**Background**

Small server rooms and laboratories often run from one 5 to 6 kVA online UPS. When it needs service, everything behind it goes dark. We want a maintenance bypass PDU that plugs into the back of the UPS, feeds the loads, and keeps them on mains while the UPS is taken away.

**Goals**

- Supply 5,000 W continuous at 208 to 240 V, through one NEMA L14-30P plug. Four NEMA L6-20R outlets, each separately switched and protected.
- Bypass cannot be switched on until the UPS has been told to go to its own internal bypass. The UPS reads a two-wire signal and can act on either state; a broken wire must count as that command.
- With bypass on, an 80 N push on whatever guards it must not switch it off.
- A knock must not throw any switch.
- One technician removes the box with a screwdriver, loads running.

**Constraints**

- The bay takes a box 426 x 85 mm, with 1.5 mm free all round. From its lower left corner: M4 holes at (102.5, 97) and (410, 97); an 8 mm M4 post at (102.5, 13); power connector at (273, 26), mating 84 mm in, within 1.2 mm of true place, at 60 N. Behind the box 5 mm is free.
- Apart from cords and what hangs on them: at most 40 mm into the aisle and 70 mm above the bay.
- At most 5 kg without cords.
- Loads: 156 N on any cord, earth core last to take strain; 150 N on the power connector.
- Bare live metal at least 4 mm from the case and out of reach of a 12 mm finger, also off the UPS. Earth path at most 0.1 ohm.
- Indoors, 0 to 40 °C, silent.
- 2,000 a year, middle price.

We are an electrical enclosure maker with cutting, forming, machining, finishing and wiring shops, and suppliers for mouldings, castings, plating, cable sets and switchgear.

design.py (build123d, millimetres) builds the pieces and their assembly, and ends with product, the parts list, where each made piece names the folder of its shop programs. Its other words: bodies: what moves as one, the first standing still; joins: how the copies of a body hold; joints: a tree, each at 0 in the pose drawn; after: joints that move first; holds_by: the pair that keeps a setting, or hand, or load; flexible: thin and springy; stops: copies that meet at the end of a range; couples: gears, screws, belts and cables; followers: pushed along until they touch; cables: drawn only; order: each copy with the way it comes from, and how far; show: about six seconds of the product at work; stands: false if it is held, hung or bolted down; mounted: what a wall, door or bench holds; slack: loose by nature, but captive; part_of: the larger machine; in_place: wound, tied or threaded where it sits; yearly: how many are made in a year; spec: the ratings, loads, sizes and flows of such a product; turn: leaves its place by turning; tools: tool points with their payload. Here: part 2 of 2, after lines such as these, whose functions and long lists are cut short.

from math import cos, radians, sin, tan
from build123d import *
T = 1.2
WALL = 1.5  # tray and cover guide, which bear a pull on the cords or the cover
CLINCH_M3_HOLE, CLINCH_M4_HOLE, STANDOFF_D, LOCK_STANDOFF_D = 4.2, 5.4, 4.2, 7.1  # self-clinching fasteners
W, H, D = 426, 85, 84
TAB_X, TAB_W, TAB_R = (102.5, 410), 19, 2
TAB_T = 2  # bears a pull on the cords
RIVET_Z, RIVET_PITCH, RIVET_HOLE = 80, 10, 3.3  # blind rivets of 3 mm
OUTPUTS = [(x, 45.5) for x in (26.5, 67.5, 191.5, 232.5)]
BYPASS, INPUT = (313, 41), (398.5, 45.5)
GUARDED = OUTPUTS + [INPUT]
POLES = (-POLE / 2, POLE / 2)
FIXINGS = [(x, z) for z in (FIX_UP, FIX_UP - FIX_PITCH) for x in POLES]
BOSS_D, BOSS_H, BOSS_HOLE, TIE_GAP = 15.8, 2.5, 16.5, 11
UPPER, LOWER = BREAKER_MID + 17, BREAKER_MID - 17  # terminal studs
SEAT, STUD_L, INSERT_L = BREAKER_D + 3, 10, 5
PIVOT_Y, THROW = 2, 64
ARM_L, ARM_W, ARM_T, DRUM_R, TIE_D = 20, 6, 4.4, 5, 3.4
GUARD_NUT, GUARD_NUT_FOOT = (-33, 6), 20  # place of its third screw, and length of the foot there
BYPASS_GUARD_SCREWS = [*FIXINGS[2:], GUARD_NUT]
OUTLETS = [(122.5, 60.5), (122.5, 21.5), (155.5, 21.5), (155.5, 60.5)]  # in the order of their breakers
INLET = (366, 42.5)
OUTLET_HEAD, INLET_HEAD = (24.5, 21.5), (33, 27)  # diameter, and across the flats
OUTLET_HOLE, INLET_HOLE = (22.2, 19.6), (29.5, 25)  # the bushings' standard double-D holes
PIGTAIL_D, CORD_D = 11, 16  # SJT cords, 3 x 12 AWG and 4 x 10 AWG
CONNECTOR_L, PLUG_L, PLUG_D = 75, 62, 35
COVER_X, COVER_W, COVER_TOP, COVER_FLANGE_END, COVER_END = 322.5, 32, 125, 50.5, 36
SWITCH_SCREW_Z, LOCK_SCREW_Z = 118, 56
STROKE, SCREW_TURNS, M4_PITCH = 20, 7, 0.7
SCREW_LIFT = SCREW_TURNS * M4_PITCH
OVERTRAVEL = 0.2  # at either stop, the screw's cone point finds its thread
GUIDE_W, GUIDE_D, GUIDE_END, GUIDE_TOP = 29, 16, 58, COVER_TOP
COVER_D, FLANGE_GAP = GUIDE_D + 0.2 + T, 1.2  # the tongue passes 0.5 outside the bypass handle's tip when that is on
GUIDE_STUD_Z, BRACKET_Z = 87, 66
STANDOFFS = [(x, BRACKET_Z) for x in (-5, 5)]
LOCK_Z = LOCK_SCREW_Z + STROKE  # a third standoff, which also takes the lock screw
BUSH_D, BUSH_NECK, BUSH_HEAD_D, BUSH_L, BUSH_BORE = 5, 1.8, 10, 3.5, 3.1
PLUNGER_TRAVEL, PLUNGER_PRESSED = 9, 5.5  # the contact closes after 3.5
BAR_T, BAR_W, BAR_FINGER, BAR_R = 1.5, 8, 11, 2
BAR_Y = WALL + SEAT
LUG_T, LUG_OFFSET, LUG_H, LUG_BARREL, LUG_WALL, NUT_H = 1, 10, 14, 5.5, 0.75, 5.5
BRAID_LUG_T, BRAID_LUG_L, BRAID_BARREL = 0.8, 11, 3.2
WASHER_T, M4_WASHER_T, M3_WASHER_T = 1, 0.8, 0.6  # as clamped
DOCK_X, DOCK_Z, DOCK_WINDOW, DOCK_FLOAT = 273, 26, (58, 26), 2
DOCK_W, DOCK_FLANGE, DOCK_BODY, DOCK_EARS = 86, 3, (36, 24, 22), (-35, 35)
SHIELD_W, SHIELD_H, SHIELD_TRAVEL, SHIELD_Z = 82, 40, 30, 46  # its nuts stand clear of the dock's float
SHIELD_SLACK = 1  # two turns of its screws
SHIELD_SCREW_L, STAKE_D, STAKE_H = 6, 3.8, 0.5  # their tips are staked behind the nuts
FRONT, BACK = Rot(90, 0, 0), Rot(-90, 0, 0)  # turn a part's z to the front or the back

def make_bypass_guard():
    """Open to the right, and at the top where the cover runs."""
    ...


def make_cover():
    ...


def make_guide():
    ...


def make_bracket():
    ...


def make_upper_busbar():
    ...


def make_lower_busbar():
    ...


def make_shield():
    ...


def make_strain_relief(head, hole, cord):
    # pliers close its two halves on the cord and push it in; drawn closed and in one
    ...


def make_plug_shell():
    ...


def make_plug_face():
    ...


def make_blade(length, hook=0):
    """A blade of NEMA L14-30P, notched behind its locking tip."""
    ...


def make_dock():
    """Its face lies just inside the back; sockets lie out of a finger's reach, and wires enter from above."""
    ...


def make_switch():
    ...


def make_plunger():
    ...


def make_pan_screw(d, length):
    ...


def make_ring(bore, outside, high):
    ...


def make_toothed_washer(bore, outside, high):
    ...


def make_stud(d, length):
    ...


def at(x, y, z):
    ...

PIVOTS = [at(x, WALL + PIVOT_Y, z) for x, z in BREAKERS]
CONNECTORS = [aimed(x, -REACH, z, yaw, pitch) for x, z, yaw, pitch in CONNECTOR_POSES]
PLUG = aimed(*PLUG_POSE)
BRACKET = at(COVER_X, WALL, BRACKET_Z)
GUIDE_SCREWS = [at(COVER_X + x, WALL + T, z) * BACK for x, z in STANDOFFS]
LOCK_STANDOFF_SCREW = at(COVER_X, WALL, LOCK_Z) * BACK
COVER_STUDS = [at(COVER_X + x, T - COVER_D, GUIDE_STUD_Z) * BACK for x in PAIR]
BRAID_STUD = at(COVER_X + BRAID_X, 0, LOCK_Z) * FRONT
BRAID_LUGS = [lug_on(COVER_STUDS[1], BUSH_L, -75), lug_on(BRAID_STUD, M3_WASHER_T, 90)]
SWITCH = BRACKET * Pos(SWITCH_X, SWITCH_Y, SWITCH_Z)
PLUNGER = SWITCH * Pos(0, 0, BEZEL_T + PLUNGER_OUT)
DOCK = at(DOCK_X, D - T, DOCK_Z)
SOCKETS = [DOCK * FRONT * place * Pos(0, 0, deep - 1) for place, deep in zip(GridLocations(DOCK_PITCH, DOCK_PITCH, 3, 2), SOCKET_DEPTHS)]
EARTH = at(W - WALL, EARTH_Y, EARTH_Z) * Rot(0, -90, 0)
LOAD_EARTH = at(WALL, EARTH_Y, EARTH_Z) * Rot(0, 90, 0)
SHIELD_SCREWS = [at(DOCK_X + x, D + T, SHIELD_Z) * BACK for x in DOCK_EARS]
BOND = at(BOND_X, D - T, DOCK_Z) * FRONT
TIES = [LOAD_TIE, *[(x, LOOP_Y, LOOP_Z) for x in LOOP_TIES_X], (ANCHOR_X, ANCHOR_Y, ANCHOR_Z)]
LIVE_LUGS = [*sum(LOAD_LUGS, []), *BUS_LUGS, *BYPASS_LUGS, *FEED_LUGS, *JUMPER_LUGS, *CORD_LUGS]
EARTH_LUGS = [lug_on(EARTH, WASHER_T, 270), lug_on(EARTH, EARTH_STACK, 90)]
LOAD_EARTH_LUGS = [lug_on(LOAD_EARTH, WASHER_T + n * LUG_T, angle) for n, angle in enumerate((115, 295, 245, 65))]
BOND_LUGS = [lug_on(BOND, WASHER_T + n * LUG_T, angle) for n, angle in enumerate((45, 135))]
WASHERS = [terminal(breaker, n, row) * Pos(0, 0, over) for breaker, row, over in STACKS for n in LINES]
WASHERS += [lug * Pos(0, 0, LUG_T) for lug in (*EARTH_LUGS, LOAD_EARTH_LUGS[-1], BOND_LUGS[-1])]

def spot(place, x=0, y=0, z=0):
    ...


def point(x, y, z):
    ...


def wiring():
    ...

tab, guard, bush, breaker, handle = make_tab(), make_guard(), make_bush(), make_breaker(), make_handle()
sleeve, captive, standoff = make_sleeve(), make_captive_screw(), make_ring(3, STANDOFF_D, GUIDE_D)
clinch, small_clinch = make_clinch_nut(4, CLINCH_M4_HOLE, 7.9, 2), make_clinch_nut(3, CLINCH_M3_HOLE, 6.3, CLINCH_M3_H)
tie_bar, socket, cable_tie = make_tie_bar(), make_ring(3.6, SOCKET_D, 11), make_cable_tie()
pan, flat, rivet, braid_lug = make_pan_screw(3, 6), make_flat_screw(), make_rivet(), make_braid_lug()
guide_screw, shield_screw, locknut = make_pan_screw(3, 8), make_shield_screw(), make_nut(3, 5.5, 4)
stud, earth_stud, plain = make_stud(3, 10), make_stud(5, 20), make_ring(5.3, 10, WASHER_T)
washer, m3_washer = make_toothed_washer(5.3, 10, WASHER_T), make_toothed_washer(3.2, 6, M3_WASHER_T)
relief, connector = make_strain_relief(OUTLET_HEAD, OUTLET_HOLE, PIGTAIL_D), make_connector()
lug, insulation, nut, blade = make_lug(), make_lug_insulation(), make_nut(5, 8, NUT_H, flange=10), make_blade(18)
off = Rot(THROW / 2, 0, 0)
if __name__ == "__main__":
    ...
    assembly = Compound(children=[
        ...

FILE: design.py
        *[at(x + side * RIVET_PITCH / 2, -TAB_T, RIVET_Z) * FRONT * rivet for x in TAB_X for side in (-1, 1)],  # Rivet
        *[at(x, WALL, z) * breaker for x, z in OUTPUTS],  # Output breaker
        *[pivot * off * handle for pivot in PIVOTS[:4]],  # Output handle
        *[pivot * off * tie_bar for pivot in PIVOTS[:4]],  # Output tie bar
        *[at(x, WALL, z) * breaker for x, z in (INPUT, BYPASS)],  # Main breaker
        *[pivot * off * handle for pivot in PIVOTS[4:]],  # Main handle
        *[pivot * off * tie_bar for pivot in PIVOTS[4:]],  # Main tie bar
        *[at(x, 0, z) * guard for x, z in GUARDED],  # Handle guard

        at(BYPASS[0], 0, BYPASS[1]) * make_bypass_guard(),  # Bypass guard-1
        at(BYPASS[0] + GUARD_NUT[0], WALL, BYPASS[1] + GUARD_NUT[1]) * BACK * small_clinch,  # Guard nut-1
        *[at(x + dx, -T, z + dz) * FRONT * pan for x, z in GUARDED for dx, dz in FIXINGS],  # Breaker screw
        *[at(BYPASS[0] + x, -T, BYPASS[1] + z) * FRONT * pan for x, z in BYPASS_GUARD_SCREWS],  # Breaker screw
        *[at(x, 0, z) * FRONT * relief for x, z in OUTLETS],  # Output strain relief
        at(INLET[0], 0, INLET[1]) * FRONT * make_strain_relief(INLET_HEAD, INLET_HOLE, CORD_D),  # Input strain relief-1
        *[place * connector for place in CONNECTORS],  # Output connector
        PLUG * make_plug_shell(),  # Plug-1
        PLUG * make_plug_face(),  # Plug face-1
        *[PLUG * Rot(0, 0, angle) * blade for angle in (15, 105, 285)],  # Plug blade
        PLUG * Rot(0, 0, 195) * make_blade(21, hook=3),  # Plug earth blade-1
        at(COVER_X, 0, 0) * make_guide(),  # Cover guide-1
        at(COVER_X, WALL - GUIDE_D, SWITCH_SCREW_Z) * BACK * clinch,  # Clinch nut-1
        at(COVER_X, -GUIDE_D, LOCK_Z) * BACK * make_ring(4, LOCK_STANDOFF_D, GUIDE_D),  # Lock standoff-1
        *[at(COVER_X + x, -GUIDE_D, z) * BACK * standoff for x, z in STANDOFFS],  # Standoff
        at(COVER_X, 0, 0) * make_cover(),  # Interlock cover-1
        *[at(COVER_X, -COVER_D, z) * FRONT * sleeve for z in (SWITCH_SCREW_Z, LOCK_SCREW_Z)],  # Screw sleeve
        at(COVER_X, -COVER_D, SWITCH_SCREW_Z) * FRONT * captive,  # Captive screw-1
        at(COVER_X, -COVER_D - SCREW_LIFT, LOCK_SCREW_Z) * FRONT * captive,  # Captive screw-2
        *[place * Pos(0, 0, -T) * stud for place in COVER_STUDS],  # Stud
        *[place * bush for place in COVER_STUDS],  # Shoulder bush
        *[place * Pos(0, 0, BUSH_L + under) * locknut for place, under in zip(COVER_STUDS, (0, BRAID_LUG_T))],  # Locknut
        *[place * braid_lug for place in BRAID_LUGS],  # Braid lug
        BRACKET * make_bracket(),  # Detector bracket-1
        *[place * m3_washer for place in (*GUIDE_SCREWS, *SHIELD_SCREWS, BRAID_STUD)],  # Small toothed washer
        *[place * Pos(0, 0, M3_WASHER_T) * guide_screw for place in GUIDE_SCREWS],  # Guide screw
        LOCK_STANDOFF_SCREW * make_toothed_washer(4.3, 8, M4_WASHER_T),  # Standoff washer-1
        LOCK_STANDOFF_SCREW * Pos(0, 0, M4_WASHER_T) * make_pan_screw(4, 8),  # Standoff screw-1
        SWITCH * make_switch(),  # Detector switch-1
        PLUNGER * make_plunger(),  # Detector plunger-1
        at(0, BAR_Y + BAR_T, 0) * FRONT * make_upper_busbar(),  # Upper busbar-1
        at(0, BAR_Y + BAR_T, 0) * FRONT * make_lower_busbar(),  # Lower busbar-1
        *[place * lug for place in LIVE_LUGS],  # Ring lug
        *[place * insulation for place in LIVE_LUGS],  # Lug insulation
        *[place * lug for place in EARTH_LUGS + LOAD_EARTH_LUGS + BOND_LUGS],  # Earth lug
        *[place * plain for place in WASHERS],  # Terminal washer
        *[place * Pos(0, 0, WASHER_T) * nut for place in WASHERS],  # Terminal nut
        *[place * Pos(0, 0, -WALL) * earth_stud for place in (EARTH, LOAD_EARTH)],  # Earth stud
        BOND * Pos(0, 0, -T) * make_stud(5, 12),  # Shell earth stud-1
        *[place * washer for place in (EARTH, LOAD_EARTH, BOND)],  # Toothed washer
        *[at(*place) * Rot(0, 90, 0) * Rot(0, 0, -40) * cable_tie for place in TIES],  # Cable tie
        DOCK * make_dock(),  # Dock connector-1
        *[place * socket for place in SOCKETS],  # Dock socket
        *[DOCK * Pos(x, T, 0) * FRONT * stud for x in DOCK_EARS],  # Stud
        *[DOCK * Pos(x, 0, 0) * FRONT * bush for x in DOCK_EARS],  # Shoulder bush
        *[DOCK * Pos(x, -BUSH_L, 0) * FRONT * locknut for x in DOCK_EARS],  # Locknut
        at(DOCK_X, D + T, SHIELD_Z) * FRONT * make_shield(),  # Shield-1
        *[at(DOCK_X + x, D - T, SHIELD_Z) * FRONT * small_clinch for x in DOCK_EARS],  # Shield nut
        *[place * Pos(0, 0, M3_WASHER_T) * shield_screw for place in SHIELD_SCREWS],  # Shield screw
        BRAID_STUD * Pos(0, 0, -WALL) * stud,  # Stud
        BRAID_STUD * Pos(0, 0, M3_WASHER_T + BRAID_LUG_T) * locknut,  # Locknut
    ])


def upto(name, last, first=1):
    return [f"{name}-{n}" for n in range(first, last + 1)]


def thread(male, d, pitch, start, end):
    return {"male": male, "d": d, "pitch": pitch, "from": list(start), "to": list(end)}


def put(names, way, travel=20):
    return {"put": names, "from": way, "travel": travel}


def made(folder, material="galvanised steel DX51D", finish="#252525 paint"):
    return {"folder": folder, "material": material, "finish": finish}


def unit(name, material, finish, **more):
    return {"bought": name, "material": material, "finish": finish, **more}


FORE, AFT, UP, DOWN, LEFT, RIGHT = [0, -1, 0], [0, 1, 0], [0, 0, 1], [0, 0, -1], [-1, 0, 0], [1, 0, 0]
BREAKER_20 = "two-pole hydraulic-magnetic circuit breaker 240 V 20 A, tied toggle handles, M5 studs with pole barriers"
BREAKER_30 = BREAKER_20.replace("20 A", "30 A")
BREAKER_THREADS = [thread(True, 5, 0.8, (x, SEAT, z), (x, SEAT + STUD_L, z)) for x in POLES for z in (UPPER, LOWER)]
BREAKER_THREADS += [thread(False, 3, 0.5, (x, 0, z), (x, INSERT_L, z)) for x, z in FIXINGS]
CAPTIVE = "spring-loaded captive panel screw M4, knurled, cone point, with a self-clinching retainer"
DETECTOR = "snap-in plunger door switch, normally open, 250 V 1 A, gold contacts, travel 9, spring 2 N"
DRAWER = "touch-safe drawer connector, 6 x 35 A 250 V and 2 sense sockets, float 2, mates at 60 N"
LIVE_LUG = "nylon-insulated right-angle crimp ring terminal M5, 12 to 10 AWG"
MAINS_PLUG = "locking plug NEMA L14-30P 125/250 V 30 A on a 4 x 10 AWG SJT cord"
RELIEFS = upto("Output strain relief", 4) + ["Input strain relief-1"]
CASES = upto("Output breaker", 4) + upto("Main breaker", 2)
HANDLES = upto("Output handle", 4) + upto("Main handle", 2)
TIE_BARS = upto("Output tie bar", 4) + upto("Main tie bar", 2)
SWITCHES = [f"output {n}" for n in range(1, 5)] + ["input", "bypass"]
UNDONE, SLACKENED = 360 * SCREW_TURNS, 360 * SHIELD_SLACK / 0.5
COVER_ENDS = [-OVERTRAVEL, STROKE + OVERTRAVEL]
RAISED = {"switch screw.turn": UNDONE, "cover": STROKE}

THROUGH_FRONT = [[0, BOSS_H + 0.1, 0], [0, 0, 2], [0, ARM_L * cos(radians(THROW / 2)), ARM_L * sin(radians(THROW / 2))]]

product = {
    "name": "UPS maintenance bypass and output distribution box",
    "yearly": 2000,
    "pieces": {
        "Tray": made("tray"),  # bare zinc at the earth studs, and under the guards' feet and screws, which bonds them
        "Shell": made("shell"),
        "Mounting tab": made("tab"),
        "Handle guard": made("guard"),
        "Bypass guard": made("bypass_guard"),
        "Interlock cover": made("cover"),
        "Cover guide": made("guide", finish="zinc steel"),
        "Shield": made("shield", finish="zinc steel"),
        "Detector bracket": made("bracket", finish="zinc steel"),
        "Shoulder bush": made("bush", "brass C360", "brass"),
        "Upper busbar": made("upper_busbar", "copper", "tin"),
        "Lower busbar": made("lower_busbar", "copper", "tin"),
        "Liner": {**made("liner", "PC V0", "#d8d8d0 plastic"), "flexible": True},
        "Output breaker": unit(BREAKER_20, "PBT-GF30 V0", "#262626 plastic", grams=125, threads=BREAKER_THREADS),
        "Output handle": unit(BREAKER_20, "PBT-GF30 V0", "#262626 plastic", grams=3),
        "Output tie bar": unit(BREAKER_20, "steel", "zinc steel"),
        "Main breaker": unit(BREAKER_30, "PBT-GF30 V0", "#262626 plastic", grams=125, threads=BREAKER_THREADS),
        "Main handle": unit(BREAKER_30, "PBT-GF30 V0", "#262626 plastic", grams=3),
        "Main tie bar": unit(BREAKER_30, "steel", "zinc steel"),
        "Output strain relief": unit("snap-in strain relief bushing for an 11 mm cord, hole 22.2 x 19.6", "PA6 V0", "#1a1a1a plastic"),
        "Input strain relief": unit("snap-in strain relief bushing for a 16 mm cord, hole 29.5 x 25", "PA6 V0", "#1a1a1a plastic"),
        "Output connector": unit("locking connector NEMA L6-20R 250 V 20 A, moulded on a 3 x 12 AWG SJT cord", "PVC", "#404040 plastic", grams=80),
        "Plug": unit(MAINS_PLUG, "PA6 V0", "#484848 plastic", grams=70),
        "Plug face": unit(MAINS_PLUG, "PA6 V0", "#d6d6d4 plastic"),
        "Plug blade": unit(MAINS_PLUG, "brass C260", "brass"),
        "Plug earth blade": unit(MAINS_PLUG, "brass C260", "brass"),
        "Dock connector": unit(DRAWER, "PBT-GF30 V0", "black plastic", grams=45),
        "Dock socket": unit(DRAWER, "copper", "silver"),
        "Cable tie": unit("cable tie 3.6 x 100", "PA6", "white plastic", flexible=True),
        "Detector switch": unit(DETECTOR, "PA6 V0", "black plastic", grams=4),
        "Detector plunger": unit(DETECTOR, "PA6 V0", "white plastic"),
        "Screw sleeve": unit(CAPTIVE, "stainless steel 303", "stainless steel"),
        "Captive screw": unit(CAPTIVE, "stainless steel 303", "stainless steel", threads=[thread(True, 4, M4_PITCH, (0, 0, 0), (0, 0, -4.8))]),
        "Ring lug": unit(LIVE_LUG, "copper", "tin"),
        "Lug insulation": unit(LIVE_LUG, "PA6", "#e0b820 plastic"),
        "Earth lug": unit("right-angle crimp ring terminal M5, 12 to 10 AWG", "copper", "tin"),
        "Braid lug": unit("crimp ring terminal M3, 2.5 mm2", "copper", "tin"),
        "Terminal washer": {"bought": "ISO7089 M5"},
        "Terminal nut": unit("hexagon nut M5 with a captive, free-turning conical spring washer", "steel", "zinc steel",
                             threads=[thread(False, 5, 0.8, (0, 0, 0), (0, 0, NUT_H))]),  # drawn in one
        "Toothed washer": unit("toothed lock washer DIN 6798 A M5", "spring steel", "zinc steel"),
        "Small toothed washer": unit("toothed lock washer DIN 6798 A M3", "spring steel", "zinc steel"),

        "Standoff washer": unit("toothed lock washer DIN 6798 A M4", "spring steel", "zinc steel"),
        "Flat screw": unit("countersunk cross-recess screw M3 x 5, undercut painted head", "steel", "#252525 paint",
                           threads=[thread(True, 3, 0.5, (0, 0, -1.2), (0, 0, -5))]),  # the thread is bare
        "Rivet": unit("blind rivet ISO 15979 3 x 8", "steel", "zinc steel", set=True),
        "Breaker screw": {"bought": "ISO7045 M3x6", "finish": "blackened steel"},
        "Guide screw": {"bought": "ISO7045 M3x8"},
        "Standoff screw": {"bought": "ISO7045 M4x8"},
        "Shield screw": unit("cross-recess pan head screw M3 x 6, tip staked after fitting", "steel", "zinc steel", set=True,
                             threads=[thread(True, 3, 0.5, (0, 0, 0), (0, 0, STAKE_H - SHIELD_SCREW_L))]),
        "Locknut": {"bought": "ISO10511 M3"},
        "Clinch nut": {"bought": "CLINCH M4"},
        "Shield nut": {"bought": "CLINCH M3"},
        "Guard nut": {"bought": "CLINCH M3"},
        "Standoff": {"bought": "STANDOFF M3x16"},
        "Lock standoff": {"bought": "STANDOFF M4x16"},
        "Stud": {"bought": "STUD M3x10", "finish": "blackened steel"},  # black zinc, pressed into masked holes after painting
        "Earth stud": {"bought": "STUD M5x20"},
        "Shell earth stud": {"bought": "STUD M5x12"},
    },
    "bodies": {
        "frame": ["Tray-1"],  # with the dock, which floats, and the plug, which lies loose on its cord
        "cover": ["Interlock cover-1", *upto("Screw sleeve", 2), *upto("Stud", 2), *upto("Shoulder bush", 2), *upto("Locknut", 2),
                  "Braid lug-1"],
        "switch screw": ["Captive screw-1"],
        "lock screw": ["Captive screw-2"],
        "detector plunger": ["Detector plunger-1"],
        "shield": ["Shield-1"],
        **{f"shield screw {n}": [f"Shield screw-{n}"] for n in (1, 2)},
        **{name: moving for name, *moving in zip(SWITCHES, HANDLES, TIE_BARS)},
        **{f"pigtail {n}": [f"Output connector-{n}"] for n in range(1, 5)},
    },
    "joins": [
        # studs, nuts, sleeves and standoffs are self-clinching: sheet flows into their undercut, and no interference holds them
        *[[copy, "Interlock cover-1", "press"] for copy in upto("Screw sleeve", 2) + upto("Stud", 2)],
        *[[copy, "Cover guide-1", "press"] for copy in ["Clinch nut-1", "Lock standoff-1", *upto("Standoff", 2)]],
        *[[copy, "Shell-1", "press"] for copy in upto("Stud", 4, 3) + upto("Shield nut", 2) + ["Shell earth stud-1"]],
        *[[copy, "Tray-1", "press"] for copy in upto("Earth stud", 2) + ["Stud-5", "Guard nut-1"]],
        ["Detector switch-1", "Detector bracket-1", "snap"],
        ["Cable tie-4", "Shell-1", "tie"],
        ["Liner-1", "Shell-1", "glue"],  # transfer tape
        *[[copy, "Tray-1", "stake"] for copy in upto("Rivet", 4)],  # blind rivets, swelled by their mandrels
        *[[copy, "Tray-1", "snap"] for copy in RELIEFS],
    ],
    "joints": [
        # a captive screw holds the cover at each end of its stroke, and a hand only on the way
        {"name": "cover", "type": "slide", "on": "frame", "moves": "cover", "at": list(point(COVER_X, -GUIDE_D, GUIDE_STUD_Z)), "axis": UP,
         "range": COVER_ENDS, "after": {"switch screw.turn": UNDONE}, "holds_by": "hand"},
        # each captive screw leaves its thread after four to five turns, and its own spring lifts it the rest of the way
        {"name": "switch screw", "type": "turn-slide", "on": "cover", "moves": "switch screw", "at": list(point(COVER_X, -COVER_D, SWITCH_SCREW_Z)),
         "axis": FORE, "range": {"turn": [0, UNDONE], "slide": [0, SCREW_LIFT]}},
        {"name": "lock screw", "type": "screw", "on": "cover", "moves": "lock screw", "at": list(point(COVER_X, -COVER_D, LOCK_SCREW_Z)),
         "axis": FORE, "pitch": M4_PITCH, "range": [-UNDONE, 0], "after": RAISED},
        {"name": "detector plunger", "type": "slide", "on": "frame", "moves": "detector plunger", "at": list(PLUNGER.position), "axis": UP,
         "range": [PLUNGER_PRESSED - PLUNGER_TRAVEL, PLUNGER_PRESSED]},  # the switch's own spring and stops are inside it
        *[{"name": name, "type": "hinge", "on": "frame", "moves": name, "at": list(pivot.position), "axis": LEFT, "range": [0, THROW],
           "holds_by": [handle, case], **({"after": RAISED} if name == "bypass" else {})}
          for name, pivot, handle, case in zip(SWITCHES, PIVOTS, HANDLES, CASES)],
        # its staked tip keeps each shield screw captive
        *[{"name": f"shield screw {n}", "type": "screw", "on": "frame", "moves": f"shield screw {n}", "at": list(place.position), "axis": AFT,
           "pitch": 0.5, "range": [0, SLACKENED]} for n, place in enumerate(SHIELD_SCREWS, 1)],
        {"name": "shield", "type": "slide", "on": "frame", "moves": "shield", "at": list(point(DOCK_X, D, SHIELD_Z)), "axis": DOWN,
         "range": [0, SHIELD_TRAVEL], "after": {"shield screw 1": SLACKENED, "shield screw 2": SLACKENED},
         "holds_by": ["Small toothed washer-3", "Shield-1"]},
        *[{"name": f"pigtail {n}", "type": "ball", "on": "frame", "moves": f"pigtail {n}", "at": list(spot(place, z=-CONNECTOR_L)),
           "axis": FORE, "slack": True} for n, place in enumerate(CONNECTORS, 1)],  # each cord bends along its whole length
    ],
    "stops": [
        *[{"joint": "cover", "at": end, "between": ["Shoulder bush-1", "Cover guide-1"]} for end in COVER_ENDS],
        {"joint": "switch screw.slide", "at": SCREW_LIFT, "between": ["Captive screw-1", "Screw sleeve-1"]},
        {"joint": "lock screw", "at": 0, "between": ["Captive screw-2", "Screw sleeve-2"]},
        *[{"joint": f"shield screw {n}", "at": SLACKENED, "between": [f"Shield screw-{n}", f"Shield nut-{n}"]} for n in (1, 2)],
        *[{"joint": "shield", "at": end, "between": ["Shield-1", "Shield screw-1"]} for end in (0, SHIELD_TRAVEL)],
        *[{"joint": name, "at": end, "between": [handle, case]} for name, handle, case in zip(SWITCHES, HANDLES, CASES) for end in (0, THROW)],
    ],
    "couples": [{"follows": "switch screw.slide", "drive": "switch screw.turn", "ratio": M4_PITCH / 360, "between": ["Clinch nut-1", "Captive screw-1"]}],
    "followers": [{"joint": "detector plunger", "between": ["Detector plunger-1", "Interlock cover-1"], "toward": 1}],
    "cables": wiring(),
    "order": [
        {"put": ["Tray-1"]},
        put(["Earth stud-1"], RIGHT, 25),
        put(["Earth stud-2"], LEFT, 25),
        put(["Stud-5", "Guard nut-1"], AFT, D),
        put(upto("Mounting tab", 2), FORE),
        put(upto("Rivet", 4), FORE),
        *[{"put": parts, "path": [*THROUGH_FRONT, *aside, [0, D, 0]]}  # the outer two go round the earth studs
          for aside, *parts in zip([[[20, 0, 0]], [], [], [], [[-20, 0, 0]], []], CASES, HANDLES, TIE_BARS)],
        put(upto("Flat screw", 12, 11), FORE),
        put([*upto("Handle guard", 5), "Bypass guard-1"], FORE, 30),
        put(upto("Breaker screw", 23), FORE, 30),
        {"group": "guide", "steps": [{"put": ["Cover guide-1"]}, put(["Clinch nut-1"], AFT), put(["Lock standoff-1", *upto("Standoff", 2)], FORE)]},
        {"group": "interlock", "steps": [
            {"put": ["Interlock cover-1"]},
            put(upto("Stud", 2), FORE),
            *[put([f"Screw sleeve-{n}", f"Captive screw-{n}"], FORE) for n in (1, 2)],
            put(["@guide"], AFT, 30),  # the upper screw is done up only afterwards
            put(upto("Shoulder bush", 2), AFT),
            put(["Braid lug-1"], AFT),
            put(upto("Locknut", 2), AFT),
        ]},
        *[put([copy], FORE) for copy in ("Small toothed washer-5", "Braid lug-2", "Locknut-5")],  # the interlock hangs aside on its braid
        put(["@interlock"], FORE, 40),
        {"group": "detector", "steps": [{"put": ["Detector bracket-1"]}, put(["Detector switch-1", "Detector plunger-1"], UP, 70)]},
        put(["@detector"], AFT, D),  # fitted with the cover raised
        put(upto("Small toothed washer", 2) + ["Standoff washer-1"], AFT, D),
        put(upto("Guide screw", 2) + ["Standoff screw-1"], AFT, D),
        put(RELIEFS, FORE),  # each goes in closed round its cord, which already carries its connector or plug
        put(upto("Output connector", 4), FORE),
        put(["Plug-1", "Plug face-1", *upto("Plug blade", 3), "Plug earth blade-1"], FORE),
        put(["Upper busbar-1", "Lower busbar-1"], AFT, 50),
        *[put([f"Ring lug-{n}", f"Lug insulation-{n}"], AFT, 50) for n in range(1, 19)],
        put(upto("Terminal washer", 24), AFT, 50),
        put(upto("Terminal nut", 24), AFT, 50),
        *[put([copy], LEFT) for copy in ("Toothed washer-1", "Earth lug-1", "Terminal washer-25", "Terminal nut-25",
                                         "Earth lug-2", "Terminal washer-26", "Terminal nut-26")],
        *[put([copy], RIGHT) for copy in ("Toothed washer-2", *upto("Earth lug", 6, 3), "Terminal washer-27", "Terminal nut-27")],
        {"put": upto("Cable tie", 3), "in_place": "tied"},
        {"group": "back", "steps": [
            {"put": ["Shell-1"]},
            put(upto("Stud", 4, 3) + ["Shell earth stud-1"], AFT),
            put(upto("Shield nut", 2), FORE, D),
            put(["Liner-1"], FORE, D),
            put(["Dock connector-1", *upto("Dock socket", 6)], FORE, D),
            put(upto("Shoulder bush", 4, 3), FORE, D),
            put(upto("Locknut", 4, 3), FORE, D),
            *[put([copy], FORE, D) for copy in ("Toothed washer-3", "Earth lug-7", "Earth lug-8", "Terminal washer-28", "Terminal nut-28")],
            put(["Shield-1"], AFT),
            put(upto("Small toothed washer", 4, 3), AFT),
            put(upto("Shield screw", 2), AFT),
            {"put": ["Cable tie-4"], "in_place": "tied"},
        ]},
        put(["@back"], AFT, D),  # wired while it lies beside the tray
        put(upto("Flat screw", 5), UP),
        put(upto("Flat screw", 10, 6), DOWN),
    ],
    "show": [
        {"move": {name: THROW for name in SWITCHES[:5]}, "seconds": 1},
        {"move": {"switch screw.turn": UNDONE}, "seconds": 1.2},
        {"move": {"cover": STROKE}, "seconds": 1},
        {"move": {"lock screw": -UNDONE}, "seconds": 1.2},
        {"move": {"bypass": THROW}, "seconds": 0.8},
        {"move": {"input": 0}, "seconds": 0.8},
    ],
    "stands": False,
    "mounted": upto("Mounting tab", 2),  # by two screws of the UPS; its third, at the post, is left out
    "part_of": "5 to 6 kVA online UPS",
    "spec": {
        "size": [W, None, None],
        "volts": 240,
        "watts": 5000,  # passed on to the loads; about 12 stay in the box as heat
        "ip": 20,
        "amps": {"Upper busbar-1": 30, "Lower busbar-1": 30},
        # 240 between the lines; one socket is the neutral, and the breakers' studs are live too
        "live": {copy: 240 for copy in ["Upper busbar-1", "Lower busbar-1", *upto("Ring lug", 18), *upto("Terminal washer", 24),
                                        *upto("Terminal nut", 24), *upto("Dock socket", 6, 2)]},
        "floats": {"Dock connector-1": DOCK_FLOAT},
        "mates": [["Plug-1", "NEMA L14-30P"], ["Output connector-1", "NEMA L6-20R"]],
        "loads": [{"on": copy, "newtons": newtons, "way": FORE}  # pulls on the cords and on the cover's knob, and a shove on the dock
                  for copy, newtons in (("Input strain relief-1", 156), ("Output strain relief-2", 156), ("Screw sleeve-1", 50),
                                        ("Dock connector-1", 150))],
        "swap": {"pull": FORE, "grip": "Handle guard-4", "tools": True},  # the output guard nearest the dock; a hand on the bypass guard could switch bypass off
    },
}
